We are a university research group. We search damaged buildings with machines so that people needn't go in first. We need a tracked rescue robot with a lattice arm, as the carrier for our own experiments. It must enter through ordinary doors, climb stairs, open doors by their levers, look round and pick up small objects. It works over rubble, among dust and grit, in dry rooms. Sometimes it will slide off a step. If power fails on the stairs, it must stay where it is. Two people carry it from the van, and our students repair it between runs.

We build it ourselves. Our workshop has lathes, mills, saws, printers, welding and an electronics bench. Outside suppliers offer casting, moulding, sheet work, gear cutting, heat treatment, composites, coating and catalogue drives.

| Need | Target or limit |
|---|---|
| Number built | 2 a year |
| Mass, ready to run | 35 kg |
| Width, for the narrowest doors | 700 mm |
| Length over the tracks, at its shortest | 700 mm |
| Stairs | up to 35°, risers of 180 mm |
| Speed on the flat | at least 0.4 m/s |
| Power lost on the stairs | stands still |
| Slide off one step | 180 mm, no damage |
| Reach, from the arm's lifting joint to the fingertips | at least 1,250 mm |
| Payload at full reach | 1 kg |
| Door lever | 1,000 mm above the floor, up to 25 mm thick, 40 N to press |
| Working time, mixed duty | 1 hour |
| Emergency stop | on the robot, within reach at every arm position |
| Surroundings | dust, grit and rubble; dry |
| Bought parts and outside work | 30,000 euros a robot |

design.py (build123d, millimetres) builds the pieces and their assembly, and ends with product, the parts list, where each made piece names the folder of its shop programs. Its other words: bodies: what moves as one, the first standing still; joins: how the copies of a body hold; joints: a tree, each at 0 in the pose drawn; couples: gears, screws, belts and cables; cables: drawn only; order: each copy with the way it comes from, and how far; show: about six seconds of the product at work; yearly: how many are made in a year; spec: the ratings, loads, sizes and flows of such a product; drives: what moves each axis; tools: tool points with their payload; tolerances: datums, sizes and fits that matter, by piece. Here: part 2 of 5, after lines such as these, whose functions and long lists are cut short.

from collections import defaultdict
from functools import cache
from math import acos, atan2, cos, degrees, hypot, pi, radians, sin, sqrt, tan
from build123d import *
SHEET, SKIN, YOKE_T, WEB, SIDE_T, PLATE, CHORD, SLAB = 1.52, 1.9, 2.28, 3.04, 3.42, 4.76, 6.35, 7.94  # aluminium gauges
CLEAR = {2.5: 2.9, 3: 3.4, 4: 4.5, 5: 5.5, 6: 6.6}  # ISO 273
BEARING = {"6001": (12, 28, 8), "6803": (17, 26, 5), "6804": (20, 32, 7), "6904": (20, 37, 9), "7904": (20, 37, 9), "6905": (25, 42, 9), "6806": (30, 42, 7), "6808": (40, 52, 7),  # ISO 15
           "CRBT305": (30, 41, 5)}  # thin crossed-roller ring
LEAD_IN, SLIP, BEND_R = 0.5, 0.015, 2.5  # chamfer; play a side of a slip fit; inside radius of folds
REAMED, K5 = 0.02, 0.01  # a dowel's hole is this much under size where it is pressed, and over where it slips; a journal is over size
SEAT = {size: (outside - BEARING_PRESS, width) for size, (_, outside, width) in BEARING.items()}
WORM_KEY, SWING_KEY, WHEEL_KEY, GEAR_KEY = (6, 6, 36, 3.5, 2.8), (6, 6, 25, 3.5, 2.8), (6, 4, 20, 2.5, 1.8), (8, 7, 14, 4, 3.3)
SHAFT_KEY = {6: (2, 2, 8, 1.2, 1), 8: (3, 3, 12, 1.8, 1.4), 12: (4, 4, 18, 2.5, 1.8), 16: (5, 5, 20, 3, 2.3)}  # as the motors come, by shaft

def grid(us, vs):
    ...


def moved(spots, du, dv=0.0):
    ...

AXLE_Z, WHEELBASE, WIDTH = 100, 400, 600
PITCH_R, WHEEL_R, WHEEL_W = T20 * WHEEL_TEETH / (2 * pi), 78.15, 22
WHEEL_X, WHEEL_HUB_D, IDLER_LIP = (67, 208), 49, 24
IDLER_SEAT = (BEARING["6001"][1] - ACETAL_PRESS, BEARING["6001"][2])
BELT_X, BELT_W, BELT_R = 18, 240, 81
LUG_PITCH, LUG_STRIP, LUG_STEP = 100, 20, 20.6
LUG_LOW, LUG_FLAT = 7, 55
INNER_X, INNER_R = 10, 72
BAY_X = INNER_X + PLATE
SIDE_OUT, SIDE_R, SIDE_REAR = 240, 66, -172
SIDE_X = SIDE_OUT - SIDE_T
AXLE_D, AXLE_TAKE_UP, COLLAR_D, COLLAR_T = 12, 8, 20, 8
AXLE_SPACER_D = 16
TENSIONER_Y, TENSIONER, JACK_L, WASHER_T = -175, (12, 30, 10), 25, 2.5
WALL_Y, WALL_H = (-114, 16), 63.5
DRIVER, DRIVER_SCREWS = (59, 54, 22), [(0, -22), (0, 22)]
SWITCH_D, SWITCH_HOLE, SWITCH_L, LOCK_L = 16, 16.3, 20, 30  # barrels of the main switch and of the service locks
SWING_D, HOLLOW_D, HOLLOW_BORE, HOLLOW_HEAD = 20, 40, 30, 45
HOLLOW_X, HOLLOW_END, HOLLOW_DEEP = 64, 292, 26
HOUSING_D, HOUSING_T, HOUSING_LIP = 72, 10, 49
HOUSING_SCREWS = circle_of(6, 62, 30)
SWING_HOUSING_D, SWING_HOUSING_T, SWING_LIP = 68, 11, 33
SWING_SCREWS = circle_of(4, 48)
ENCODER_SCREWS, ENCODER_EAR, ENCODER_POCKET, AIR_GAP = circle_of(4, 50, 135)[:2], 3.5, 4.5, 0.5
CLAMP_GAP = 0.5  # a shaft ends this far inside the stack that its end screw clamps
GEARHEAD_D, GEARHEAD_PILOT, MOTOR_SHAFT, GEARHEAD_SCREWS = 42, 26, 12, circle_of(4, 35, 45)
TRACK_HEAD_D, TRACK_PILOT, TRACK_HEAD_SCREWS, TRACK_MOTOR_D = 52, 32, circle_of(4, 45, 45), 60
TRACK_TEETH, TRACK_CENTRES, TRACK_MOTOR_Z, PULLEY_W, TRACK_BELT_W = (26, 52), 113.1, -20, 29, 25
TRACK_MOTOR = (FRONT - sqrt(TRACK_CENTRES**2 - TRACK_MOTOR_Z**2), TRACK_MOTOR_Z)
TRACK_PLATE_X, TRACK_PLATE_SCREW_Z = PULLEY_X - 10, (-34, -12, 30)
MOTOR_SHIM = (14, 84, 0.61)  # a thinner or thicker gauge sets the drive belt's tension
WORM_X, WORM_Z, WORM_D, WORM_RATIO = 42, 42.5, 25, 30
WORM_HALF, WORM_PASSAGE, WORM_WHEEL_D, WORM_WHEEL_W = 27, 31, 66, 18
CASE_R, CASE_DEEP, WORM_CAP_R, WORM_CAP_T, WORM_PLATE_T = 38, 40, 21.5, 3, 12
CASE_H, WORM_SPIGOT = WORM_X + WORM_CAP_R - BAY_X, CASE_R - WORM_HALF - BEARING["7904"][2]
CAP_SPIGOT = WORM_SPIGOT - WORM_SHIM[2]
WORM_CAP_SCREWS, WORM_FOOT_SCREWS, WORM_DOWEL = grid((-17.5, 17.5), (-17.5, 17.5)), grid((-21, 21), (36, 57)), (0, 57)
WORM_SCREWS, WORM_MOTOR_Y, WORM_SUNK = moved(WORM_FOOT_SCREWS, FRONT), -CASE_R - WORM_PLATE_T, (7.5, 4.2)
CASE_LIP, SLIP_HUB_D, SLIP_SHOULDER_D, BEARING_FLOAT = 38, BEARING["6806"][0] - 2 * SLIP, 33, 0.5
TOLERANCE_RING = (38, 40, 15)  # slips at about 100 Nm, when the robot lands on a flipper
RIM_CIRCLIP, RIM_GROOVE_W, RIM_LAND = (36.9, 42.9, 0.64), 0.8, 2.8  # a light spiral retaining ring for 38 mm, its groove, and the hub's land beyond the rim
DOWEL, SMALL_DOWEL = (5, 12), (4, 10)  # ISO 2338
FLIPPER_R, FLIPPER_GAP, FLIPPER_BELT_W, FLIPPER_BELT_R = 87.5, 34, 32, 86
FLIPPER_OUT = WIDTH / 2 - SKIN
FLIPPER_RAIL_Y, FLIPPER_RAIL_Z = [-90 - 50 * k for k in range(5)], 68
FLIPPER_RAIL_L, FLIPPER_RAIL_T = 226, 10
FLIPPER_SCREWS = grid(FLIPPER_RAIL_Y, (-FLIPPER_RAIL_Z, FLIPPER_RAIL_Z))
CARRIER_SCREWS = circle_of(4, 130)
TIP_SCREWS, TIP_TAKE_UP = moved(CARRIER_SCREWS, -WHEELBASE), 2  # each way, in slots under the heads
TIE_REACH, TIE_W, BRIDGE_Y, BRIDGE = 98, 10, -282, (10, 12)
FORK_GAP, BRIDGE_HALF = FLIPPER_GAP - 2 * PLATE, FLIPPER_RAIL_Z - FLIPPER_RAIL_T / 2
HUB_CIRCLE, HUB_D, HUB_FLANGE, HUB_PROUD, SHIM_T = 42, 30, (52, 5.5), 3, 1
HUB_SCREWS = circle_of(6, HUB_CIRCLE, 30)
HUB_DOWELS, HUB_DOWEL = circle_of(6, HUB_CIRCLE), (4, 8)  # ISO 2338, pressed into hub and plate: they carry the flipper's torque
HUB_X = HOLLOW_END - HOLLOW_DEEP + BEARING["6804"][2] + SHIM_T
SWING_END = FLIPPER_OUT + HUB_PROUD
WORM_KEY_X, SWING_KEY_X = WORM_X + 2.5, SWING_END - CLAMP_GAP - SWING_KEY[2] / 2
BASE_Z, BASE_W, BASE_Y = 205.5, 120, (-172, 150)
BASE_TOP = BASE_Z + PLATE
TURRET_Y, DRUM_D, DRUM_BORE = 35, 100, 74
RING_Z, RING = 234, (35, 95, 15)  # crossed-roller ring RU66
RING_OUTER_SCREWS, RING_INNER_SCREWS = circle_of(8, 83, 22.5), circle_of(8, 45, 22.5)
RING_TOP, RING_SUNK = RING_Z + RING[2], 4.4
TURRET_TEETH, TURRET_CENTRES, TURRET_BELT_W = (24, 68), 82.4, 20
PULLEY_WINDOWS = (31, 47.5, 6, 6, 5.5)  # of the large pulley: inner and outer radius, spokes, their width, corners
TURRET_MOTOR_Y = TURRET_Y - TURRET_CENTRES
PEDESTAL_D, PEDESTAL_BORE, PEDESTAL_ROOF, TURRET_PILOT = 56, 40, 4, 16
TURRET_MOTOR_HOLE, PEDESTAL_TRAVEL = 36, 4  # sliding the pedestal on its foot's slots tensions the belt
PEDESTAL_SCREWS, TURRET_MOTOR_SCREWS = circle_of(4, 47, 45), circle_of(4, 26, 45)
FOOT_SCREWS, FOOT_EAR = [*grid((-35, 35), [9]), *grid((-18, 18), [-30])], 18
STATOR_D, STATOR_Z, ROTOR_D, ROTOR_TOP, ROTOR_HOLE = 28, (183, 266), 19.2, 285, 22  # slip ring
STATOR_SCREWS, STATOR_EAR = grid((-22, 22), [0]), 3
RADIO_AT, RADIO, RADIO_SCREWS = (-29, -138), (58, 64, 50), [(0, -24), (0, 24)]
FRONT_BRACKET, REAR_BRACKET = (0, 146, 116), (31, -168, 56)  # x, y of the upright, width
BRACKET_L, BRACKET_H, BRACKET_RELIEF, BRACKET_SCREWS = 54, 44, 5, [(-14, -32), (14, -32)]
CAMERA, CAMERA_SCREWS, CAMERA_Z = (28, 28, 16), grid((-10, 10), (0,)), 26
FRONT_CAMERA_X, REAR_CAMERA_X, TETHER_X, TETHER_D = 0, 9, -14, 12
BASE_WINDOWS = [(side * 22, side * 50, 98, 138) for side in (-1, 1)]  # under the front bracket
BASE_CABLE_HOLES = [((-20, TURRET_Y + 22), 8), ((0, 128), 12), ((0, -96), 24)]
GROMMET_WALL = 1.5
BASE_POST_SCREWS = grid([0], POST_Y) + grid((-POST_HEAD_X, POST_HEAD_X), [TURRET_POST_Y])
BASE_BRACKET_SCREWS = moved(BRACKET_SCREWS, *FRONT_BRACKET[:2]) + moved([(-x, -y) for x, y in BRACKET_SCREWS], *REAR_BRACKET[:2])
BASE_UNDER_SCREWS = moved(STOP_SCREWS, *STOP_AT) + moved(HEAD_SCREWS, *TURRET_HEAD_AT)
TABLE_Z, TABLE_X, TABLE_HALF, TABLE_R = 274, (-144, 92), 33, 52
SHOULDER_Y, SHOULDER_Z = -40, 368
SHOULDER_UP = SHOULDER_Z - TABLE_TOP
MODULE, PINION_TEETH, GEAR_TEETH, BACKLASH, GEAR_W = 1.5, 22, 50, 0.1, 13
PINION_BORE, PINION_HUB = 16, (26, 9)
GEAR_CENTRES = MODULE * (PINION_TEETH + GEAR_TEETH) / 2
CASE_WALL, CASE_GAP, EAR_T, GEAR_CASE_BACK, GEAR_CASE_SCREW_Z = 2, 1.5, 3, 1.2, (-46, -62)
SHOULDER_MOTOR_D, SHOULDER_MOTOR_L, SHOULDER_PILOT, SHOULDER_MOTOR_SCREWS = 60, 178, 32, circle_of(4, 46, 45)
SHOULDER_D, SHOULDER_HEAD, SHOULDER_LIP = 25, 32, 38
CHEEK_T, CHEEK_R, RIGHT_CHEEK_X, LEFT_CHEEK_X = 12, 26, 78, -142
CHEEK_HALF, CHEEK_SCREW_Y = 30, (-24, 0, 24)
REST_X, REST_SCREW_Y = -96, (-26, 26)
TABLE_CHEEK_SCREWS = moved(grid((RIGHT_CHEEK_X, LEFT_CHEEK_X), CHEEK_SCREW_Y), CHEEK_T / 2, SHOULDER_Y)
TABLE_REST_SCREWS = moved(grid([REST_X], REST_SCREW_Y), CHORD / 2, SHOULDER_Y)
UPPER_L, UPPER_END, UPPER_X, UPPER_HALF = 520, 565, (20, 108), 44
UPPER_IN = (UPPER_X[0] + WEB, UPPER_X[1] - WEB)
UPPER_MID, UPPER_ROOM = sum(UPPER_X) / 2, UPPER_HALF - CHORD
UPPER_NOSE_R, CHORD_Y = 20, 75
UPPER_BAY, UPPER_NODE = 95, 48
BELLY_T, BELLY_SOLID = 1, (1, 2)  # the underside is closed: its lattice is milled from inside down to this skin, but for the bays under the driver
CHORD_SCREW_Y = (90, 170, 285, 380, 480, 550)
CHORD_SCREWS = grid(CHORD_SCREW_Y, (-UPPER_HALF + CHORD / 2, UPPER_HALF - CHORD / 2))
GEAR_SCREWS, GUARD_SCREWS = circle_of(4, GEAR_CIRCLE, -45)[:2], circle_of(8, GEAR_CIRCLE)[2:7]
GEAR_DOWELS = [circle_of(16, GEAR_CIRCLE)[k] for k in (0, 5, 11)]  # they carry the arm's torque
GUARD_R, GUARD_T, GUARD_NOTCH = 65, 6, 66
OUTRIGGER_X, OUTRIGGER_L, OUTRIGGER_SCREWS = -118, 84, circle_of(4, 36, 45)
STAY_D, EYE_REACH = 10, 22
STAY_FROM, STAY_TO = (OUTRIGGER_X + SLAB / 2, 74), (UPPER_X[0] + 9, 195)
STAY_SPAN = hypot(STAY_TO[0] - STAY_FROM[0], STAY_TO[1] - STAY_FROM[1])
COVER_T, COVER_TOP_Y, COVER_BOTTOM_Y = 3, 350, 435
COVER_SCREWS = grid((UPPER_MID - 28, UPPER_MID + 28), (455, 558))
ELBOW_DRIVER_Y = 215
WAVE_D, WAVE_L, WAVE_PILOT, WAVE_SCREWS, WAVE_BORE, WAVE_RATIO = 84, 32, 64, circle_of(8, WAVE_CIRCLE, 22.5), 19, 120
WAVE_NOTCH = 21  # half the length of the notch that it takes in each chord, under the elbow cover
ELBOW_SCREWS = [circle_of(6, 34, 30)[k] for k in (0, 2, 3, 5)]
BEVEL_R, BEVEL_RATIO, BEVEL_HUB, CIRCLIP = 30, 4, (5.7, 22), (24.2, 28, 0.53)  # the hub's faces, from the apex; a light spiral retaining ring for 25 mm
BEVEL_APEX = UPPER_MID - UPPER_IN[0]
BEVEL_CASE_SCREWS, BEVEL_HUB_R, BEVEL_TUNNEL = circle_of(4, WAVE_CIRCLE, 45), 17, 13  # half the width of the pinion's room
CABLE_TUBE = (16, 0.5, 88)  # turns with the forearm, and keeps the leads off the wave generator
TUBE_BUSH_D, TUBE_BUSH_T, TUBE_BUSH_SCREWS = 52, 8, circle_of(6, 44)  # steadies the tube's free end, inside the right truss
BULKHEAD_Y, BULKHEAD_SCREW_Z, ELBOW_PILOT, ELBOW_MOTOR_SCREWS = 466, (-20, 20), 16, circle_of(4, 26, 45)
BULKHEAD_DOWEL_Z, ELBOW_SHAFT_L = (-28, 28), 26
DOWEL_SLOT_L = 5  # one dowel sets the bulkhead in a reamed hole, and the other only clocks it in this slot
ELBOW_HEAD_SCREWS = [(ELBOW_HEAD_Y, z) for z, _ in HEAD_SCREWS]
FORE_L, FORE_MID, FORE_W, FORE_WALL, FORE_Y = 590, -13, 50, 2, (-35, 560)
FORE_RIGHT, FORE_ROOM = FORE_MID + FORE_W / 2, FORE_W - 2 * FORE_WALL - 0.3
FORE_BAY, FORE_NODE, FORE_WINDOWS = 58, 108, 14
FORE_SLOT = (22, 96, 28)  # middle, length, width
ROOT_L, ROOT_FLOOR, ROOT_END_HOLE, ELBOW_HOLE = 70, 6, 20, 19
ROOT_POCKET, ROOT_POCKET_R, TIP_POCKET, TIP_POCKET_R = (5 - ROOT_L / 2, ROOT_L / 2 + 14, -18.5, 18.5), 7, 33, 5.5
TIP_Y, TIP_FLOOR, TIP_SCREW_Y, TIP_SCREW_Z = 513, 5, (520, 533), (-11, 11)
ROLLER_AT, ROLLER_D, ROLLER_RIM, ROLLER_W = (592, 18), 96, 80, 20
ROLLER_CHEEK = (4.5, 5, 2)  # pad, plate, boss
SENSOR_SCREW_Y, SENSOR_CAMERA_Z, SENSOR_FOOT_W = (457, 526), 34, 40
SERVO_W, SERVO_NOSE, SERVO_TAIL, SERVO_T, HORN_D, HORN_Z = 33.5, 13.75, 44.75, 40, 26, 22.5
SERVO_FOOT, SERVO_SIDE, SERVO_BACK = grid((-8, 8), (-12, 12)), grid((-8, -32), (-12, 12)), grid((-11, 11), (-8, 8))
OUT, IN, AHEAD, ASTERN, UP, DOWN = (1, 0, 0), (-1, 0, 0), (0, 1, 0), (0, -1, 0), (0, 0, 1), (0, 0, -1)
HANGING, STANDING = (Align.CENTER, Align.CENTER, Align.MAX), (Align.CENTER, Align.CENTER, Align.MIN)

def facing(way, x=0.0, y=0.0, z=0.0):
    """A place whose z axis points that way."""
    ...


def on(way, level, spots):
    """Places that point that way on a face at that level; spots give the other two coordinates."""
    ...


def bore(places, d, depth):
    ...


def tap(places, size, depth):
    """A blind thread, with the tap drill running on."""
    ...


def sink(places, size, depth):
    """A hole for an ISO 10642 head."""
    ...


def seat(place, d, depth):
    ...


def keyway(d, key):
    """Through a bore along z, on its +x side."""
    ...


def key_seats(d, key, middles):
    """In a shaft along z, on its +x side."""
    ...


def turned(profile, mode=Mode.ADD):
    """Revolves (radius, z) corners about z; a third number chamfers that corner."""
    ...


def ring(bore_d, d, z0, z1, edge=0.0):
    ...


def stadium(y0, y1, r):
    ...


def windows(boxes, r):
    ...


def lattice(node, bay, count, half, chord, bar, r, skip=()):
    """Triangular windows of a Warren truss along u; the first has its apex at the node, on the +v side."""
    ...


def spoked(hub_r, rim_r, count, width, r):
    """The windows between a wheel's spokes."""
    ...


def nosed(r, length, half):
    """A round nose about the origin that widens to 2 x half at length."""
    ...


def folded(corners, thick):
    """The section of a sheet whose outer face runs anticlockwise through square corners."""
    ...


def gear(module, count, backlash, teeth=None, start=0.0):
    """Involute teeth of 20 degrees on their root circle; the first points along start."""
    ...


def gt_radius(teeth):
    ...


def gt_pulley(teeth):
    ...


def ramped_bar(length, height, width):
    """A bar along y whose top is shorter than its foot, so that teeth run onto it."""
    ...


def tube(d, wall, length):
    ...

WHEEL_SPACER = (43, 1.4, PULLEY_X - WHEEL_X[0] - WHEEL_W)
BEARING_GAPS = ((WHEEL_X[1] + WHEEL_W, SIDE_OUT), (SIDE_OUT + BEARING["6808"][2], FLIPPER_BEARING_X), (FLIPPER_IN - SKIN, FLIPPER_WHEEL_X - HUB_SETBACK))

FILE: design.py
BEARING_SPACERS = [(43, 1.4, b - a) for a, b in BEARING_GAPS]
AXLE_GAPS = ((BAY_X, WHEEL_X[0]), (WHEEL_X[0] + WHEEL_W, WHEEL_X[1]), (WHEEL_X[1] + WHEEL_W, SIDE_X))
AXLE_SPACERS = [(AXLE_SPACER_D, 1.9, b - a) for a, b in AXLE_GAPS]
SWING_SLEEVE_X = HOLLOW_X + BEARING["6804"][2]
SWING_SLEEVE = (23, 1.4, HOLLOW_END - HOLLOW_DEEP - SWING_SLEEVE_X)  # passes the end screw's force from inner ring to inner ring


@cache
def make_swing_sleeve():
    return tube(*SWING_SLEEVE)


@cache
def make_wheel_spacer():
    return tube(*WHEEL_SPACER)


@cache
def make_inner_bearing_spacer():
    return tube(*BEARING_SPACERS[0])


@cache
def make_middle_bearing_spacer():
    return tube(*BEARING_SPACERS[1])


@cache
def make_outer_bearing_spacer():
    return tube(*BEARING_SPACERS[2])


@cache
def make_inner_axle_spacer():
    return tube(*AXLE_SPACERS[0])


@cache
def make_middle_axle_spacer():
    return tube(*AXLE_SPACERS[1])


@cache
def make_outer_axle_spacer():
    return tube(*AXLE_SPACERS[2])


# The sleeve passes the axle's clamping force from inner ring to inner ring
TIP_WASHER_T = (FORK_GAP - WHEEL_W) / 2
IDLER_SLEEVE, TIP_WASHER = (ring(AXLE_D + 0.2, AXLE_SPACER_D, 0, length) for length in (WHEEL_W - 2 * IDLER_SEAT[1], TIP_WASHER_T))


@cache
def make_idler_sleeve():
    with BuildPart() as part:
        turned(IDLER_SLEEVE)
    return part.part


@cache
def make_tip_washer():
    with BuildPart() as part:
        turned(TIP_WASHER)
    return part.part


def ground_bar(d, length):
    return [(0, 0), (d / 2, 0, LEAD_IN), (d / 2, length, LEAD_IN), (0, length)]


SWING_L, REAR_AXLE_L, TIP_AXLE_L = SWING_END - CLAMP_GAP - BAY_X, SIDE_OUT - CLAMP_GAP - INNER_X, FORK_GAP - CLAMP_GAP
SWING_SHAFT, REAR_AXLE, TIP_AXLE = ground_bar(SWING_D, SWING_L), ground_bar(AXLE_D, REAR_AXLE_L), ground_bar(AXLE_D, TIP_AXLE_L)


@cache
def make_swing_shaft():
    with BuildPart() as part:
        turned(SWING_SHAFT)
        key_seats(SWING_D, WORM_KEY, [WORM_KEY_X - BAY_X])
        key_seats(SWING_D, SWING_KEY, [SWING_KEY_X - BAY_X, SWING_L])
        tap([facing(DOWN), facing(UP, z=SWING_L)], 6, 12)
    return part.part


@cache
def make_rear_axle():
    with BuildPart() as part:
        turned(REAR_AXLE)
        tap([facing(DOWN), facing(UP, z=REAR_AXLE_L)], 6, 13)
    return part.part


@cache
def make_tip_axle():
    with BuildPart() as part:
        turned(TIP_AXLE)
        tap([facing(DOWN), facing(UP, z=TIP_AXLE_L)], 5, 8)
    return part.part


AXLE_COLLAR, END_WASHER = ring(CLEAR[6], COLLAR_D, 0, COLLAR_T, LEAD_IN), ring(CLEAR[6], 26, 0, WASHER_T, LEAD_IN)


@cache
def make_axle_collar():
    with BuildPart() as part:
        turned(AXLE_COLLAR)
    return part.part


@cache
def make_end_washer():
    with BuildPart() as part:
        turned(END_WASHER)
    return part.part


def housing(bearing, d, thick, lip):
    outside, width = SEAT[bearing]
    return [(outside / 2, 0, LEAD_IN), (d / 2, 0, LEAD_IN), (d / 2, thick, LEAD_IN), (lip / 2, thick), (lip / 2, width), (outside / 2, width)]


BEARING_HOUSING, SWING_HOUSING = housing("6808", HOUSING_D, HOUSING_T, HOUSING_LIP), housing("6904", SWING_HOUSING_D - 2 * SLIP, SWING_HOUSING_T, SWING_LIP)


@cache
def make_bearing_housing():
    with BuildPart() as part:
        turned(BEARING_HOUSING)
        bore(on(UP, HOUSING_T, HOUSING_SCREWS), 4, HOUSING_T)
    return part.part


@cache
def make_swing_housing():
    with BuildPart() as part:
        turned(SWING_HOUSING)
        bore(on(UP, SWING_HOUSING_T, SWING_SCREWS), 4, SWING_HOUSING_T)
    return part.part


WORM_AXIS, WORM_SEAT_DEEP = (WORM_Z, WORM_X - BAY_X), CASE_R - WORM_HALF + 0.3


@cache
def make_worm_housing():
    """Stands on the inner plate and is centred by the swing housing; z is the wheel's axis, and the worm lies along x."""
    with BuildPart() as part:
        with BuildSketch():
            Circle(CASE_R)
            Rectangle(2 * CASE_R, WORM_Z + WORM_CAP_R, align=(Align.CENTER, Align.MIN))
        extrude(amount=CASE_H)
        seat(facing(DOWN), SWING_HOUSING_D, CASE_DEEP)
        bore([facing(UP, z=CASE_H)], CASE_LIP, CASE_H)
        seat(facing(DOWN, z=CASE_DEEP), *SEAT["6806"])
        bore([facing(OUT, CASE_R, *WORM_AXIS)], WORM_PASSAGE, 2 * CASE_R)
        for way in (OUT, IN):
            seat(facing(way, way[0] * CASE_R, *WORM_AXIS), SEAT["7904"][0], WORM_SEAT_DEEP)
            tap(on(way, way[0] * CASE_R, moved(WORM_CAP_SCREWS, *WORM_AXIS)), 4, 9.5)
        tap(on(DOWN, 0, WORM_FOOT_SCREWS), 4, 8.5)
        bore(on(DOWN, 0, [WORM_DOWEL]), DOWEL[0] - REAMED, 9)
    return part.part


def worm_cover(thick, spigot):
    """A square flange whose spigot enters a bearing's seat and backs the outer ring."""
    with BuildSketch() as flange:
        RectangleRounded(2 * WORM_CAP_R, 2 * WORM_CAP_R, 4)
    extrude(flange.sketch, amount=thick)
    turned(ring(WORM_PASSAGE, SEAT["7904"][0] - 2 * SLIP, -spigot, 0))
    bore(on(UP, thick, WORM_CAP_SCREWS), CLEAR[4], thick)


@cache
def make_worm_cap():
    with BuildPart() as part:
        worm_cover(WORM_CAP_T, CAP_SPIGOT)
    return part.part


WORM_TAIL_HOLE, PILOT_DEEP = 22, 3


@cache
def make_worm_motor_plate():
    with BuildPart() as part:
        worm_cover(WORM_PLATE_T, WORM_SPIGOT)
        bore([facing(UP, z=WORM_PLATE_T)], WORM_TAIL_HOLE, WORM_PLATE_T)
        seat(facing(UP, z=WORM_PLATE_T), GEARHEAD_PILOT, PILOT_DEEP)
        bore(on(UP, WORM_PLATE_T, GEARHEAD_SCREWS), CLEAR[4], WORM_PLATE_T)
        bore(on(DOWN, -WORM_SPIGOT, GEARHEAD_SCREWS), WORM_SUNK[0], WORM_SPIGOT + WORM_SUNK[1])
    return part.part


SLIP_HUB_Z, RIM_HALF = (BAY_X + BEARING["6904"][2] + SHIM_T - WORM_X, HOLLOW_X - SHIM_T - WORM_X), WORM_WHEEL_W / 2
SLIP_SHOULDER_Z, SLIP_LAND_Z = BAY_X + CASE_DEEP - BEARING_FLOAT - WORM_X, RIM_HALF + RIM_LAND
RIM_GROOVE = (RIM_CIRCLIP[0], TOLERANCE_RING[0], RIM_HALF, RIM_HALF + RIM_GROOVE_W)
SLIP_HUB = [(SWING_D / 2 + SLIP, SLIP_HUB_Z[0], LEAD_IN), (SLIP_HUB_D / 2, SLIP_HUB_Z[0], LEAD_IN), (SLIP_HUB_D / 2, -RIM_HALF - 3), (22, -RIM_HALF - 3), (22, -RIM_HALF),
            (TOLERANCE_RING[0] / 2, -RIM_HALF), (TOLERANCE_RING[0] / 2, SLIP_LAND_Z, LEAD_IN), (SLIP_SHOULDER_D / 2, SLIP_LAND_Z), (SLIP_SHOULDER_D / 2, SLIP_SHOULDER_Z),
            (SLIP_HUB_D / 2, SLIP_SHOULDER_Z), (SLIP_HUB_D / 2, SLIP_HUB_Z[1], LEAD_IN), (SWING_D / 2 + SLIP, SLIP_HUB_Z[1])]


@cache
def make_slip_hub():
    """Keyed to the swing shaft; it carries the worm wheel on a tolerance ring, between its flange and a retaining ring, and its outer end turns in the case's bearing."""
    with BuildPart() as part:
        turned(SLIP_HUB)
        turned(ring(*RIM_GROOVE), Mode.SUBTRACT)
        keyway(SWING_D, WORM_KEY)
    return part.part


@cache
def make_motor_shim():
    with BuildPart() as part:
        extrude(windows([(-MOTOR_SHIM[0] / 2, MOTOR_SHIM[0] / 2, -MOTOR_SHIM[1] / 2, MOTOR_SHIM[1] / 2)], 2), amount=MOTOR_SHIM[2])
        bore(on(UP, MOTOR_SHIM[2], grid([0], TRACK_PLATE_SCREW_Z)), CLEAR[4], MOTOR_SHIM[2])
    return part.part


@cache
def make_track_motor_plate():
    foot, r = WALL_Y[1] + SLAB / 2 + MOTOR_SHIM[2] - TRACK_MOTOR[0], TRACK_MOTOR_D / 2
    with BuildPart() as part:
        with BuildSketch():
            Circle(r)
            Polygon((0, -r), (0, r), (foot + 14, 38 - TRACK_MOTOR_Z), (foot, 38 - TRACK_MOTOR_Z), (foot, -22), align=None)
            add(windows([(foot + 15, -r + 2, -14, 36)], 8), mode=Mode.SUBTRACT)
        extrude(amount=SLAB)
        bore([facing(UP, z=SLAB)], TRACK_PILOT + 0.3, SLAB)
        sink(on(UP, SLAB, TRACK_HEAD_SCREWS), 5, SLAB)
        tap(on(IN, foot, [(z - TRACK_MOTOR_Z, SLAB / 2) for z in TRACK_PLATE_SCREW_Z]), 4, 9.5)
    return part.part


@cache
def make_main_lug():
    high = AXLE_Z - BELT_R
    with BuildPart() as part:
        with BuildSketch():
            Polygon((0, 0), (BELT_W, 0), (BELT_W, high), (BELT_W - LUG_FLAT, high), (0, LUG_LOW), align=None)
        extrude(amount=LUG_STRIP)
    return part.part


@cache
def make_flipper_lug():
    with BuildPart() as part:
        Box(FLIPPER_BELT_W, AXLE_Z - FLIPPER_BELT_R, LUG_STRIP, align=Align.MIN)
    return part.part


# ================================================================ flipper
def flipper_plate(root_d, root_screws):
    with BuildPart() as part:
        with BuildSketch():
            add(stadium(-WHEELBASE, 0, FLIPPER_R))
            with Locations(*TIP_SCREWS):
                SlotCenterToCenter(2 * TIP_TAKE_UP, CLEAR[4], mode=Mode.SUBTRACT)
        extrude(amount=SKIN)
        bore([facing(UP, z=SKIN)], root_d, SKIN)
        bore(on(UP, SKIN, FLIPPER_SCREWS + root_screws), CLEAR[4], SKIN)
    return part.part


@cache
def make_flipper_outer_plate():
    with BuildPart() as part:
        add(flipper_plate(HUB_D + 0.3, HUB_SCREWS))
        bore(on(UP, SKIN, HUB_DOWELS), HUB_DOWEL[0] - REAMED, SKIN)
    return part.part


@cache
def make_hub_ring():
    """Lies under the six screws, and spreads their force on the thin plate."""
    with BuildPart() as part:
        Cylinder(HUB_FLANGE[0] / 2, SHEET, align=STANDING)
        bore([facing(UP, z=SHEET)], HUB_D + 0.3, SHEET)
        bore(on(UP, SHEET, HUB_SCREWS + HUB_DOWELS), CLEAR[4], SHEET)
    return part.part


@cache
def make_flipper_inner_plate():
    return flipper_plate(HOUSING_LIP, HOUSING_SCREWS)


@cache
def make_flipper_rail():
    spots = [(y - FLIPPER_RAIL_Y[2], 0) for y in FLIPPER_RAIL_Y]
    with BuildPart() as part:
        ramped_bar(FLIPPER_RAIL_L, FLIPPER_RAIL_T, FLIPPER_GAP)
        tap(on(OUT, FLIPPER_GAP / 2, spots) + on(IN, -FLIPPER_GAP / 2, spots), 4, 11.5)
        sink([facing(UP, 0, BRIDGE_Y - FLIPPER_RAIL_Y[2], FLIPPER_RAIL_T / 2)], 4, FLIPPER_RAIL_T)
    return part.part


@cache
def make_tip_carrier():
    """A side of the tip wheel's fork; its face at z = 0 lies on a flipper plate."""
    with BuildPart() as part:
        with BuildSketch():
            Circle(12)
            for turn in (0, 90):
                SlotCenterToCenter(2 * CARRIER_SCREWS[0][0], 10, rotation=turn)
            add(stadium(0, TIE_REACH, 5))
            with Locations((TIE_REACH, 0)):
                Circle(6.5)
        extrude(amount=PLATE)
        sink([facing(DOWN)], 5, PLATE)
        sink([facing(DOWN, TIE_REACH)], 4, PLATE)
        bore(on(UP, PLATE, CARRIER_SCREWS), 4, PLATE)
    return part.part


@cache
def make_tip_tie():
    with BuildPart() as part:
        Box(TIE_W, TIE_W, FORK_GAP, align=STANDING)
        tap([facing(DOWN), facing(UP, z=FORK_GAP)], 4, 8)
    return part.part


@cache
def make_tip_bridge():
    with BuildPart() as part:
        Box(*BRIDGE, 2 * BRIDGE_HALF)
        tap([facing(way, z=way[2] * BRIDGE_HALF) for way in (UP, DOWN)], 4, 8)
        bore([facing(AHEAD, y=BRIDGE[1] / 2)], 5, BRIDGE[1])
    return part.part


HUB_L, HUB_FACE = SWING_END - HUB_X, FLIPPER_OUT - HUB_X
FLIPPER_HUB = [(SWING_D / 2 + SLIP, 0, LEAD_IN), (HUB_D / 2, 0, LEAD_IN), (HUB_D / 2, HUB_FACE - HUB_FLANGE[1]), (HUB_FLANGE[0] / 2, HUB_FACE - HUB_FLANGE[1]),
               (HUB_FLANGE[0] / 2, HUB_FACE), (HUB_D / 2, HUB_FACE), (HUB_D / 2, HUB_L, LEAD_IN), (SWING_D / 2 + SLIP, HUB_L)]


@cache
def make_flipper_hub():
    with BuildPart() as part:
        turned(FLIPPER_HUB)
        keyway(SWING_D, SWING_KEY)
        bore(on(UP, HUB_FACE, [(z, -y) for y, z in HUB_SCREWS]), 4, HUB_FLANGE[1])
        bore(on(UP, HUB_FACE, [(z, -y) for y, z in HUB_DOWELS]), HUB_DOWEL[0] - REAMED, HUB_FLANGE[1])
    return part.part

# ================================================================ turret
@cache
def make_base_plate():
    with BuildPart() as part:
        with BuildSketch():
            with Locations((0, sum(BASE_Y) / 2)):
                RectangleRounded(BASE_W, BASE_Y[1] - BASE_Y[0], 6)
            add(windows(BASE_WINDOWS, 6), mode=Mode.SUBTRACT)
        extrude(amount=PLATE)
        for spot, d in [*BASE_CABLE_HOLES, ((0, TURRET_MOTOR_Y), TURRET_MOTOR_HOLE), ((0, TURRET_Y), STATOR_D + 0.4)]:
            bore(on(UP, PLATE, [spot]), d, PLATE)
        sink(on(UP, PLATE, BASE_POST_SCREWS), 5, PLATE)
        bore(on(UP, PLATE, moved(RING_OUTER_SCREWS, 0, TURRET_Y) + moved(FOOT_SCREWS, 0, TURRET_MOTOR_Y) + BASE_BRACKET_SCREWS), 4, PLATE)
        bore(on(UP, PLATE, moved(RADIO_SCREWS, *RADIO_AT) + moved(STATOR_SCREWS, 0, TURRET_Y)), 3, PLATE)
        bore(on(UP, PLATE, BASE_UNDER_SCREWS), CLEAR[3], PLATE)
    return part.part


DRUM_H = RING_Z - BASE_TOP
DRUM = [(DRUM_BORE / 2, 0), (DRUM_D / 2, 0, LEAD_IN), (DRUM_D / 2, DRUM_H + 12, LEAD_IN), (RING[1] / 2 + SLIP, DRUM_H + 12, LEAD_IN), (RING[1] / 2 + SLIP, DRUM_H), (DRUM_BORE / 2, DRUM_H)]


@cache
def make_drum():
    with BuildPart() as part:
        turned(DRUM)
        bore(on(UP, DRUM_H, RING_OUTER_SCREWS), CLEAR[4], DRUM_H)
    return part.part


# The pulley's own bearing sits on a boss on the pedestal, and takes the belt's pull off the gearhead
PEDESTAL_Z, PULLEY_RING_Z, BOSS_BORE, BOSS_R = BASE_TOP + PLATE, RING_TOP + 7, 14, (BEARING["6803"][0] + K5) / 2
PEDESTAL_H, BOSS_Z = RING_TOP - PEDESTAL_Z, PULLEY_RING_Z - PEDESTAL_Z
PEDESTAL_UNDER, BOSS_TOP = PEDESTAL_H - PEDESTAL_ROOF, BOSS_Z + BEARING["6803"][2]
PEDESTAL = [(PEDESTAL_BORE / 2, 0, LEAD_IN), (PEDESTAL_D / 2, 0, LEAD_IN), (PEDESTAL_D / 2, PEDESTAL_H, LEAD_IN), (BOSS_R, PEDESTAL_H),
            (BOSS_R, BOSS_TOP, LEAD_IN), (BOSS_BORE / 2, BOSS_TOP), (BOSS_BORE / 2, PEDESTAL_UNDER + 2.5), (TURRET_PILOT / 2, PEDESTAL_UNDER + 2.5),
            (TURRET_PILOT / 2, PEDESTAL_UNDER, LEAD_IN), (PEDESTAL_BORE / 2, PEDESTAL_UNDER)]


@cache
def make_motor_pedestal():
    with BuildPart() as part:
        turned(PEDESTAL)
        sink(on(UP, PEDESTAL_H, TURRET_MOTOR_SCREWS), 3, PEDESTAL_ROOF)
        tap(on(DOWN, 0, PEDESTAL_SCREWS), 3, 8)
    return part.part


PULLEY_SPACER = (19, 0.9, BOSS_Z - PEDESTAL_H)  # sets the bearing under the belt; it goes on after the motor's screws


@cache
def make_pulley_spacer():
    return tube(*PULLEY_SPACER)


@cache
def make_pedestal_foot():
    with BuildPart() as part:
        with BuildSketch():
            Circle(PEDESTAL_D / 2 + 0.5)
            for u, v in FOOT_SCREWS:
                SlotCenterPoint((u / 2, v / 2), (u, v), FOOT_EAR)
            with Locations(*FOOT_SCREWS):
                SlotCenterToCenter(PEDESTAL_TRAVEL, CLEAR[4], rotation=90, mode=Mode.SUBTRACT)
        extrude(amount=PLATE)
        bore([facing(UP, z=PLATE)], TURRET_MOTOR_HOLE, PLATE)
        sink(on(DOWN, 0, PEDESTAL_SCREWS), 3, PLATE)
    return part.part


TURRET_PULLEY_H, TURRET_PULLEY_R = TABLE_Z - RING_TOP, gt_radius(TURRET_TEETH[1])
TURRET_TEETH_Z = (2, 2 + TURRET_BELT_W + 0.4)
TURRET_SPIGOT = 3
TURRET_PULLEY = [(15, -TURRET_SPIGOT), (RING[0] / 2 - SLIP, -TURRET_SPIGOT, LEAD_IN), (RING[0] / 2 - SLIP, 0), (30, 0), (30, TURRET_TEETH_Z[0]), (TURRET_PULLEY_R, TURRET_TEETH_Z[0]), (TURRET_PULLEY_R, TURRET_TEETH_Z[1]), (30, TURRET_TEETH_Z[1]),
                 (30, TURRET_PULLEY_H, LEAD_IN), (15, TURRET_PULLEY_H, LEAD_IN)]


@cache
def make_turret_pulley():
    with BuildPart() as part:
        turned(TURRET_PULLEY)
        extrude(gt_pulley(TURRET_TEETH[1]), amount=TURRET_PULLEY_H, both=True, mode=Mode.INTERSECT)
        extrude(spoked(*PULLEY_WINDOWS), amount=TURRET_PULLEY_H, mode=Mode.SUBTRACT)
        bore(on(UP, TURRET_PULLEY_H, RING_INNER_SCREWS), CLEAR[4], TURRET_PULLEY_H)
    return part.part


@cache
def make_turntable():
    rear, front = SHOULDER_Y - TABLE_HALF, SHOULDER_Y + TABLE_HALF
    with BuildPart() as part:
        with BuildSketch() as outline:
            Polygon((TABLE_X[0], rear), (TABLE_X[1], rear), (TABLE_X[1], front), (30, TABLE_R - 14), (-30, TABLE_R - 14), (TABLE_X[0], front), align=None)
            fillet(outline.vertices(), 4)
            Circle(TABLE_R)
            add(windows([(-82, -40, rear + 14, front - 4)], 8), mode=Mode.SUBTRACT)
        extrude(amount=SLAB)
        bore([facing(UP, z=SLAB)], ROTOR_HOLE, SLAB)
        sink(on(UP, SLAB, RING_INNER_SCREWS), 4, SLAB)
        sink(on(DOWN, 0, TABLE_CHEEK_SCREWS), 5, SLAB)
        sink(on(DOWN, 0, TABLE_REST_SCREWS), 3, SLAB)
    return part.part


def shoulder_cheek(waist):
    """Stands on the turntable; the origin is on the shoulder axis, and the seat opens toward +z."""
    outside, width = SEAT["6905"]
    turn = acos(CHEEK_R / hypot(waist, CHEEK_HALF)) + atan2(CHEEK_HALF, waist)
    u, v = CHEEK_R * sin(turn), -CHEEK_R * cos(turn)
    with BuildSketch() as outline:
        Circle(CHEEK_R)
        Polygon((-u, v), (-CHEEK_HALF, -waist), (-CHEEK_HALF, -SHOULDER_UP), (CHEEK_HALF, -SHOULDER_UP), (CHEEK_HALF, -waist), (u, v), align=None)
    extrude(outline.sketch, amount=CHEEK_T)
    bore([facing(UP, z=CHEEK_T)], SHOULDER_LIP, CHEEK_T)
    seat(facing(UP, z=CHEEK_T), outside, width)
    tap(on(ASTERN, -SHOULDER_UP, grid(CHEEK_SCREW_Y, [CHEEK_T / 2])), 5, 9.5)


@cache
def make_right_cheek():
    with BuildPart() as part:
        shoulder_cheek(35)
        seat(facing(DOWN, 0, -GEAR_CENTRES), SHOULDER_PILOT, CHEEK_T)
        sink(on(UP, CHEEK_T, moved(SHOULDER_MOTOR_SCREWS, 0, -GEAR_CENTRES)), 5, CHEEK_T)
        edge = grid(GEAR_CASE_SCREW_Z, [CHEEK_T / 2])
        tap(on(OUT, CHEEK_HALF, edge) + on(IN, -CHEEK_HALF, edge), 3, 6)
    return part.part


@cache
def make_left_cheek():
    with BuildPart() as part:
        shoulder_cheek(70)
        tap(on(UP, CHEEK_T, [(v, u) for u, v in ENCODER_SCREWS]), 3, 6)
    return part.part


@cache
def make_motor_rest():
    axis = SHOULDER_UP - GEAR_CENTRES
    with BuildPart() as part:
        with BuildSketch():
            add(windows([(-TABLE_HALF, TABLE_HALF, -axis, -6)], 1))
            Circle(SHOULDER_MOTOR_D / 2 + 0.2, mode=Mode.SUBTRACT)
        extrude(amount=CHORD)
        tap(on(ASTERN, -axis, grid(REST_SCREW_Y, [CHORD / 2])), 3, 5.5)
    return part.part


def camera_bracket(width, camera_x, socket_x=None):
    """A folded tray: the upright's outer face is at y = 0, and a gusset rises on each side."""
    with BuildSketch(Plane.YZ) as upright:
        add(folded([(-BRACKET_L, 0), (0, 0), (0, BRACKET_H)], SKIN))
    with BuildSketch(Plane.XZ.offset(BRACKET_RELIEF)) as gussets:
        add(folded([(-width / 2, BRACKET_H), (-width / 2, 0), (width / 2, 0), (width / 2, BRACKET_H)], SKIN))
    with BuildSketch(Plane.YZ) as slope:
        Polygon((-BRACKET_L, 12), (-BRACKET_RELIEF - 8, BRACKET_H), (-BRACKET_L, BRACKET_H), align=None)
    with BuildPart() as part:
        extrude(gussets.sketch, amount=BRACKET_L - BRACKET_RELIEF, dir=ASTERN)
        extrude(slope.sketch, amount=width, both=True, mode=Mode.SUBTRACT)
        extrude(upright.sketch, amount=width / 2 - BRACKET_RELIEF, both=True)
        bore(on(UP, SKIN, BRACKET_SCREWS), CLEAR[4], SKIN)
        bore(on(AHEAD, 0, moved(CAMERA_SCREWS, camera_x, CAMERA_Z)), CLEAR[3], SKIN)
        bore(on(AHEAD, 0, [(camera_x, CAMERA_Z)]), 9, SKIN)
        if socket_x is None:
            bore(on(UP, SKIN, [(0, BASE_CABLE_HOLES[1][0][1] - FRONT_BRACKET[1])]), BASE_CABLE_HOLES[1][1], SKIN)
        else:
            bore(on(AHEAD, 0, [(socket_x, CAMERA_Z)]), TETHER_D + 0.3, SKIN)
    return part.part


@cache
def make_front_bracket():
    return camera_bracket(FRONT_BRACKET[2], FRONT_CAMERA_X)


@cache
def make_rear_bracket():
    return camera_bracket(REAR_BRACKET[2], REAR_CAMERA_X, TETHER_X)


@cache
def make_radio_dome():
    width, length, height = RADIO
    with BuildPart() as part:
        for inset, mode in ((0, Mode.ADD), (2, Mode.SUBTRACT)):
            with BuildPart(mode=mode) as lump:
                extrude(windows([(inset - width / 2, width / 2 - inset, inset - length / 2, length / 2 - inset)], 20 - inset), amount=height - inset)
                fillet(lump.edges().group_by(Axis.Z)[-1], 17 - inset)
        with Locations(*RADIO_SCREWS):
            Cylinder(5.5, height - 7, align=STANDING)
        bore(on(UP, height, RADIO_SCREWS), 7, height - 3.5)
        bore(on(UP, 3.5, RADIO_SCREWS), CLEAR[3], 3.5)
        bore(on(AHEAD, length / 2 + 1, [(14, 8), (14, 24)]), 9, 14)
        bore([facing(UP, z=height)], SWITCH_HOLE, 2)  # the main switch stands clear of flippers and turntable
    return part.part


# ================================================================ shoulder and upper arm
GEAR_HUB = UPPER_IN[1] - GEAR_W - RIGHT_CHEEK_X - CHEEK_T
GEAR_TIP, PINION_TIP = MODULE * (GEAR_TEETH + 2) / 2, MODULE * (PINION_TEETH + 2) / 2
SHOULDER_GEAR = [(SHOULDER_D / 2, -GEAR_HUB), (16.5, -GEAR_HUB), (16.5, 0), (GEAR_TIP, 0), (GEAR_TIP, GEAR_W), (SHOULDER_D / 2, GEAR_W, LEAD_IN)]
PINION = [(PINION_BORE / 2, -PINION_HUB[1], LEAD_IN), (PINION_HUB[0] / 2, -PINION_HUB[1], LEAD_IN), (PINION_HUB[0] / 2, 0), (PINION_TIP, 0), (PINION_TIP, GEAR_W), (PINION_BORE / 2, GEAR_W)]


@cache
def make_shoulder_gear():
    with BuildPart() as part:
        turned(SHOULDER_GEAR)
        extrude(gear(MODULE, GEAR_TEETH, BACKLASH), amount=GEAR_W, both=True, mode=Mode.INTERSECT)
        keyway(SHOULDER_D, GEAR_KEY)
        bore(on(UP, GEAR_W, GEAR_SCREWS + GUARD_SCREWS), 5, GEAR_W)
        bore(on(UP, GEAR_W, GEAR_DOWELS), DOWEL[0] - REAMED, GEAR_W)
    return part.part


@cache
def make_pinion():
    with BuildPart() as part:
        turned(PINION)
        extrude(gear(MODULE, PINION_TEETH, BACKLASH), amount=GEAR_W, both=True, mode=Mode.INTERSECT)
        keyway(PINION_BORE, SHAFT_KEY[PINION_BORE])
    return part.part


@cache
def make_front_gear_case():
    """Half of the band that closes the slot between the right cheek, at z = 0, and the truss; a lid under the truss covers the pinion's end."""
    slot, low, high = GEAR_HUB + GEAR_W, min(GEAR_CASE_SCREW_Z) - 6, max(GEAR_CASE_SCREW_Z) + 6
    with BuildPart() as part:
        with Locations((0, low, 0)):
            Box(CHEEK_HALF + EAR_T, high - low, EAR_T, align=Align.MIN)
        with Locations((CHEEK_HALF, low, 0)):
            Box(EAR_T, high - low, CHEEK_T - 1, align=(Align.MIN, Align.MIN, Align.MAX))
        Cylinder(GEAR_TIP + CASE_GAP + CASE_WALL, slot - 0.5, align=STANDING)
        with Locations((0, -GEAR_CENTRES)):
            Cylinder(PINION_TIP + CASE_GAP + CASE_WALL, slot + 0.3 + CASE_WALL, align=STANDING)
        with Locations((0, 0, slot - 0.5)):
            Box(WIDTH, 2 * (UPPER_HALF + 1), slot, align=STANDING, mode=Mode.SUBTRACT)
        bore([facing(DOWN, z=GEAR_CASE_BACK)], 2 * (GEAR_TIP + CASE_GAP), slot)
        bore([facing(DOWN, 0, -GEAR_CENTRES)], 2 * (PINION_TIP + CASE_GAP), slot + 0.3)
        bore([facing(DOWN)], SEAT["6905"][0] + 2, slot)
        split(bisect_by=Plane.YZ.offset(0.1))
        bore(on(OUT, CHEEK_HALF + EAR_T, grid(GEAR_CASE_SCREW_Z, [-CHEEK_T / 2])), CLEAR[3], EAR_T)
    return part.part


@cache
def make_rear_gear_case():
    with BuildPart() as part:
        add(make_front_gear_case())
        mirror(about=Plane.YZ, mode=Mode.REPLACE)
    return part.part


SHOULDER_L, SHOULDER_KEY_X = UPPER_IN[1] - LEFT_CHEEK_X, UPPER_IN[1] - 7.5
SHOULDER_SHAFT = [(0, 0), (SHOULDER_D / 2 - SLIP, 0, LEAD_IN), (SHOULDER_D / 2 - SLIP, SHOULDER_L), (SHOULDER_HEAD / 2, SHOULDER_L), (SHOULDER_HEAD / 2, SHOULDER_L + 2.8), (0, SHOULDER_L + 2.8)]


@cache
def make_shoulder_shaft():
    with BuildPart() as part:
        turned(SHOULDER_SHAFT)
        key_seats(SHOULDER_D, GEAR_KEY, [SHOULDER_KEY_X - LEFT_CHEEK_X])
        tap([facing(DOWN)], 6, 12)
        bore([facing(UP, z=SHOULDER_L + 2.8)], 12, 80)
    return part.part


@cache
def make_gear_guard():
    with BuildPart() as part:
        with BuildSketch() as outline:
            Circle(GUARD_R)
            far = [(2 * GUARD_R * cos(radians(a)), 2 * GUARD_R * sin(radians(a))) for a in (-GUARD_NOTCH, 0, GUARD_NOTCH)]
            Polygon((0, 0), *far, align=None, mode=Mode.SUBTRACT)
            fillet([v for v in outline.vertices() if hypot(v.X, v.Y) > 1 and v.X > 0], 14)
            Circle(8, mode=Mode.SUBTRACT)
        extrude(amount=GUARD_T)
        sink(on(UP, GUARD_T, GUARD_SCREWS), 5, GUARD_T)
    return part.part


def truss_side(root):
    """A side of the upper arm, without the holes that only one side has."""
    with BuildSketch() as outline:
        add(root)
        with Locations((CHORD_Y, 0)):
            Rectangle(UPPER_END - CHORD_Y, 2 * UPPER_HALF, align=(Align.MIN, Align.CENTER))
        add(lattice(UPPER_NODE + UPPER_BAY / 2, UPPER_BAY, 8, UPPER_HALF, 11, 8, 3), mode=Mode.SUBTRACT)
    extrude(outline.sketch, amount=WEB)
    bore(on(UP, WEB, CHORD_SCREWS + grid([BULKHEAD_Y + SLAB / 2], BULKHEAD_SCREW_Z)), CLEAR[3], WEB)


@cache
def make_right_truss():
    with BuildPart() as part:
        truss_side(stadium(0, CHORD_Y, UPPER_HALF))
        bore([facing(UP, z=WEB)], SHOULDER_HEAD + 0.3, WEB)
        bore(on(UP, WEB, GEAR_SCREWS + GUARD_SCREWS), CLEAR[5], WEB)
        bore(on(UP, WEB, GEAR_DOWELS), DOWEL[0] - REAMED, WEB)
        bore(on(UP, WEB, [(UPPER_L, 0)]), ELBOW_HOLE, WEB)
        bore(on(UP, WEB, moved(TUBE_BUSH_SCREWS, UPPER_L)), CLEAR[3], WEB)
    return part.part


def dowel_slot():
    with BuildSketch() as shape:
        with Locations((BULKHEAD_Y + SLAB / 2, BULKHEAD_DOWEL_Z[1])):
            SlotOverall(DOWEL_SLOT_L, SMALL_DOWEL[0] + REAMED, rotation=90)
    return shape.sketch


@cache
def make_left_truss():
    with BuildPart() as part:
        truss_side(nosed(UPPER_NOSE_R, CHORD_Y, UPPER_HALF))
        bore([facing(UP, z=WEB)], SHOULDER_D + 0.2, WEB)
        seat(facing(UP, UPPER_L, 0, WEB), WAVE_PILOT, WEB)
        bore([facing(UP, BULKHEAD_Y + SLAB / 2, BULKHEAD_DOWEL_Z[0], WEB)], SMALL_DOWEL[0] + REAMED, WEB)
        extrude(dowel_slot(), amount=WEB, mode=Mode.SUBTRACT)
        bore(on(UP, WEB, moved(WAVE_SCREWS, UPPER_L)), CLEAR[3], WEB)
        sink(on(UP, WEB, ELBOW_HEAD_SCREWS), 3, WEB)
    return part.part


CHORD_HALF = (UPPER_IN[1] - UPPER_IN[0]) / 2


def chord_windows(skip):
    return Rot(0, 0, 90) * lattice(130, UPPER_BAY, 7, CHORD_HALF, 11.5, 6, 4, skip)


def truss_chord(skip, deep):
    half = CHORD_HALF
    with BuildSketch() as outline:
        with Locations((0, CHORD_Y)):
            Rectangle(2 * half, UPPER_END - CHORD_Y, align=(Align.CENTER, Align.MIN))
        add(windows([(-20, 20, 478, 552), (-2 * half, 0, UPPER_L - WAVE_NOTCH, UPPER_L + WAVE_NOTCH)], 8), mode=Mode.SUBTRACT)
    extrude(outline.sketch, amount=CHORD)
    extrude(chord_windows(skip), amount=deep, mode=Mode.SUBTRACT)
    edge = grid(CHORD_SCREW_Y, [CHORD / 2])
    tap(on(OUT, half, edge) + on(IN, -half, edge), 3, 8)
    bore(on(UP, CHORD, moved(COVER_SCREWS, -UPPER_MID)), 3, CHORD)
    bore(on(UP, CHORD, moved([STAY_TO], -UPPER_MID)), 4, CHORD)


@cache
def make_top_chord():
    with BuildPart() as part:
        truss_chord((), CHORD)
    return part.part


@cache
def make_bottom_chord():
    with BuildPart() as part:
        truss_chord(BELLY_SOLID, CHORD - BELLY_T)
        sink(on(UP, CHORD, moved(DRIVER_SCREWS, 0, ELBOW_DRIVER_Y)), 3, CHORD)
    return part.part


@cache
def make_bulkhead():
    half = CHORD_HALF
    with BuildPart() as part:
        with BuildSketch():
            Rectangle(2 * half, 2 * UPPER_ROOM - 0.4)
            add(windows([(-18, 18, side * 21, side * 50) for side in (-1, 1)], 5), mode=Mode.SUBTRACT)
        extrude(amount=SLAB)
        bore([facing(UP, z=SLAB)], ELBOW_PILOT + REAMED, SLAB)
        bore(on(UP, SLAB, ELBOW_MOTOR_SCREWS), CLEAR[3], SLAB)
        edge = grid(BULKHEAD_SCREW_Z, [SLAB / 2])
        tap(on(OUT, half, edge) + on(IN, -half, edge), 3, 8)
        bore(on(IN, -half, grid(BULKHEAD_DOWEL_Z, [SLAB / 2])), SMALL_DOWEL[0] - REAMED, half)
    return part.part


@cache
def make_bevel_case():
    """Keeps the grease on the bevel pair: a cup on the reducer's end, and a tunnel over the pinion that meets the bulkhead and the left truss."""
    reach, roof, end = UPPER_L - BULKHEAD_Y - SLAB - 0.2, BEVEL_APEX + BEVEL_TUNNEL, BEVEL_APEX + BEVEL_HUB[1] + 5
    with BuildPart() as part:
        with BuildSketch(Plane.XY.offset(WAVE_L)):
            for u, v in BEVEL_CASE_SCREWS:
                SlotCenterPoint((u / 2, v / 2), (u, v), 7.5)
        extrude(amount=EAR_T)
        for wall, mode in ((CASE_WALL, Mode.ADD), (0, Mode.SUBTRACT)):
            wheel_r, hub_r = BEVEL_R + CASE_GAP + wall, BEVEL_HUB_R + CASE_GAP + wall
            turned([(0, WAVE_L), (wheel_r, WAVE_L), (wheel_r, roof + wall), (hub_r, roof + wall), (hub_r, end + wall), (0, end + wall)], mode)
            with Locations((-reach, 0, 0.2)):
                Box(reach - BEVEL_HUB_R, 2 * (BEVEL_TUNNEL + wall), roof + wall - 0.2, align=(Align.MIN, Align.CENTER, Align.MIN), mode=mode)
        bore([facing(DOWN)], WAVE_D + 0.6, WAVE_L)
        bore([facing(UP, z=end + CASE_WALL)], CABLE_TUBE[0] + 0.8, CASE_WALL)
        bore(on(UP, WAVE_L + EAR_T, BEVEL_CASE_SCREWS), CLEAR[3], EAR_T)
    return part.part


@cache
def make_cable_tube():
    return tube(*CABLE_TUBE)


TUBE_BUSH_R, GROMMET_ROOM = CABLE_TUBE[0] / 2 + 0.2, ELBOW_HOLE / 2 + 2 * GROMMET_WALL
TUBE_BUSH = [(GROMMET_ROOM, 0), (TUBE_BUSH_D / 2, 0, LEAD_IN), (TUBE_BUSH_D / 2, TUBE_BUSH_T, LEAD_IN), (TUBE_BUSH_R, TUBE_BUSH_T, LEAD_IN), (TUBE_BUSH_R, 2), (GROMMET_ROOM, 2)]


@cache
def make_tube_bush():
    with BuildPart() as part:
        turned(TUBE_BUSH)
        bore(on(UP, TUBE_BUSH_T, TUBE_BUSH_SCREWS), 3, TUBE_BUSH_T)
    return part.part


@cache
def make_outrigger():
    with BuildPart() as part:
        with BuildSketch():
            add(nosed(25, OUTRIGGER_L - 22, UPPER_HALF))
            with Locations((OUTRIGGER_L, 0)):
                Rectangle(22, 2 * UPPER_HALF, align=(Align.MAX, Align.CENTER))
        extrude(amount=SLAB)
        bore([facing(UP, z=SLAB)], SHOULDER_D + 0.4, SLAB)
        bore(on(UP, SLAB, OUTRIGGER_SCREWS), CLEAR[4], SLAB)
        edge = [(STAY_FROM[1], SLAB / 2)]
        tap(on(AHEAD, UPPER_HALF, edge) + on(ASTERN, -UPPER_HALF, edge), 4, 11.5)
    return part.part


OUTRIGGER_HUB_L = OUTRIGGER_X - LEFT_CHEEK_X - BEARING["6905"][2]
OUTRIGGER_HUB = [(SHOULDER_D / 2, 0, LEAD_IN), (23, 0, LEAD_IN), (23, 7, LEAD_IN), (15, 7), (15, OUTRIGGER_HUB_L, LEAD_IN), (SHOULDER_D / 2, OUTRIGGER_HUB_L)]


@cache
def make_outrigger_hub():
    with BuildPart() as part:
        turned(OUTRIGGER_HUB)
        bore(on(UP, 7, OUTRIGGER_SCREWS), 4, 7)
    return part.part


STAY_L = STAY_SPAN - 2 * EYE_REACH


@cache
def make_stay():
    with BuildPart() as part:
        Cylinder(STAY_D / 2, STAY_L, align=STANDING)
        tap([facing(DOWN), facing(UP, z=STAY_L)], 5, 12)
    return part.part


@cache
def make_elbow_cover():
    out, end = UPPER_HALF + COVER_T, UPPER_END + COVER_T
    with BuildPart() as part:
        with BuildSketch(Plane.YZ.offset(UPPER_X[0])) as side:
            Polygon((COVER_TOP_Y, -out), (end, -out), (end, out), (COVER_BOTTOM_Y, out), (COVER_BOTTOM_Y, UPPER_HALF), (UPPER_END, UPPER_HALF),
                    (UPPER_END, -UPPER_HALF), (COVER_TOP_Y, -UPPER_HALF), align=None)
            fillet(side.vertices().group_by(Axis.X)[-1], 2)
        extrude(amount=UPPER_X[1] - UPPER_X[0], dir=OUT)
        sink(on(UP, out, COVER_SCREWS) + on(DOWN, -out, COVER_SCREWS), 3, COVER_T)
    return part.part


# ================================================================ forearm
def forearm_side_windows():
    return lattice(FORE_NODE, FORE_BAY, FORE_WINDOWS, FORE_W / 2, 6, 5, 3)


def forearm_top_windows():
    return lattice(FORE_NODE - FORE_BAY / 2, FORE_BAY, FORE_WINDOWS + 1, FORE_W / 2, 6, 5, 3, (FORE_WINDOWS - 1,))


@cache
def make_forearm():
    half = FORE_W / 2
    with BuildPart() as part:
        with BuildSketch(Plane.XZ.offset(-FORE_Y[1])):
            Rectangle(FORE_W, FORE_W)
            Rectangle(FORE_W - 2 * FORE_WALL, FORE_W - 2 * FORE_WALL, mode=Mode.SUBTRACT)
        extrude(amount=FORE_Y[1] - FORE_Y[0])
        extrude(Plane.YZ * forearm_side_windows(), amount=FORE_W, both=True, mode=Mode.SUBTRACT)
        extrude(Rot(0, 0, 90) * forearm_top_windows(), amount=FORE_W, both=True, mode=Mode.SUBTRACT)
        with BuildSketch(Plane.YZ):
            with Locations((FORE_SLOT[0], 0)):
                SlotOverall(*FORE_SLOT[1:])
        extrude(amount=-FORE_W, mode=Mode.SUBTRACT)
        bore(on(OUT, half, [(0, 0)]), ELBOW_HOLE, FORE_WALL)
        bore(on(OUT, half, ELBOW_SCREWS), CLEAR[5], FORE_WALL)
        bore(on(OUT, half, grid(TIP_SCREW_Y, TIP_SCREW_Z)), CLEAR[4], FORE_WALL)
        bore(on(UP, half, grid([0], SENSOR_SCREW_Y)), CLEAR[3], FORE_WALL)
        bore([facing(DOWN, 0, SENSOR_SCREW_Y[0], -half)], 12, FORE_WALL)  # for a socket to the sensor box's nut
    return part.part


@cache
def make_root_block():
    """Backs the forearm's wall at the elbow; z runs from that wall into the tube."""
    with BuildPart() as part:
        Box(ROOT_L, FORE_ROOM, FORE_ROOM, align=STANDING)
        extrude(Pos(0, 0, ROOT_FLOOR) * windows([ROOT_POCKET], ROOT_POCKET_R), amount=FORE_ROOM, mode=Mode.SUBTRACT)
        bore([facing(UP, z=ROOT_FLOOR)], ELBOW_HOLE, ROOT_FLOOR)
        bore(on(UP, ROOT_FLOOR, ELBOW_SCREWS), CLEAR[5], ROOT_FLOOR)
        bore(on(IN, -ROOT_L / 2, [(0, FORE_ROOM / 2)]), ROOT_END_HOLE, ROOT_L / 2)
    return part.part


TIP_FACE = FORE_L - SERVO_TAIL
TIP_PLAY = FORE_W / 2 - FORE_WALL - FORE_ROOM / 2


@cache
def make_tip_block():
    """Carries the pitch servo; it lies against the tube's right and top walls."""
    half, length = FORE_ROOM / 2, TIP_FACE - TIP_Y
    with BuildPart() as part:
        Box(FORE_ROOM, FORE_ROOM, length, align=STANDING)
        with BuildSketch(Plane.XY.offset(TIP_FLOOR)):
            RectangleRounded(TIP_POCKET, TIP_POCKET, TIP_POCKET_R)
        extrude(amount=length, mode=Mode.SUBTRACT)
        bore(on(UP, TIP_FLOOR, [(x - TIP_PLAY, z - TIP_PLAY) for z, x in SERVO_FOOT]), CLEAR[2.5], TIP_FLOOR)
        bore(on(UP, TIP_FLOOR, [(-TIP_PLAY, -TIP_PLAY)]), 12, TIP_FLOOR)  # for the servo's plug
        bore(on(OUT, half, [(z - TIP_PLAY, TIP_FACE - y) for y, z in grid(TIP_SCREW_Y, TIP_SCREW_Z)]), 4, half)
        bore(on(AHEAD, half, [(-TIP_PLAY, TIP_FACE - SENSOR_SCREW_Y[1])]), 3, half)
    return part.part


@cache
def make_roller_cheek():
    pad, plate, boss = ROLLER_CHEEK
    half = FORE_W / 2 - 4
    with BuildPart() as part:
        with BuildSketch(Plane.XY.offset(pad)):
            Polygon((TIP_Y, -half), (FORE_Y[1] - 6, -half), (ROLLER_AT[0] + 8, ROLLER_AT[1] - 11), (ROLLER_AT[0] - 2, ROLLER_AT[1] + 13), (FORE_Y[1] - 6, half), (TIP_Y, half), align=None)
            with Locations(ROLLER_AT):
                Circle(14)
        extrude(amount=plate)
        with Locations((TIP_Y, 0)):
            Box(FORE_Y[1] - 6 - TIP_Y, 2 * half, pad, align=(Align.MIN, Align.CENTER, Align.MIN))
        with Locations((*ROLLER_AT, pad + plate)):
            Cylinder(8, boss, align=STANDING)
        bore(on(UP, pad + plate, grid(TIP_SCREW_Y, TIP_SCREW_Z)), CLEAR[4], pad + plate)
        sink(on(DOWN, pad, [ROLLER_AT]), 6, plate + boss)
    return part.part


ROLLER_SEAT = SEAT["6001"][0] / 2
ROLLER_HUB = [(ROLLER_SEAT, 0, LEAD_IN), (ROLLER_RIM / 2, 0, LEAD_IN), (ROLLER_RIM / 2, ROLLER_W, LEAD_IN), (ROLLER_RIM / 2 - 3, ROLLER_W), (ROLLER_RIM / 2 - 5, 13),
              (25, 13), (23, 10), (ROLLER_SEAT - 1.5, 10), (ROLLER_SEAT - 1.5, 8), (ROLLER_SEAT, 8)]

ROLLER_AXLE = [(0, 0.1), (AXLE_D / 2, 0.1, LEAD_IN), (AXLE_D / 2, 8), (8, 8), (8, 11), (13, 11), (13, 17, 1), (0, 17)]


@cache
def make_roller_hub():
    with BuildPart() as part:
        turned(ROLLER_HUB)
    return part.part


@cache
def make_roller_axle():
    with BuildPart() as part:
        turned(ROLLER_AXLE)
        tap([facing(DOWN, z=0.1)], 6, 10.5)
    return part.part


@cache
def make_roller_tyre():
    with BuildPart() as part:
        turned(ring(ROLLER_RIM + 0.1, ROLLER_D, 0, ROLLER_W))
    return part.part
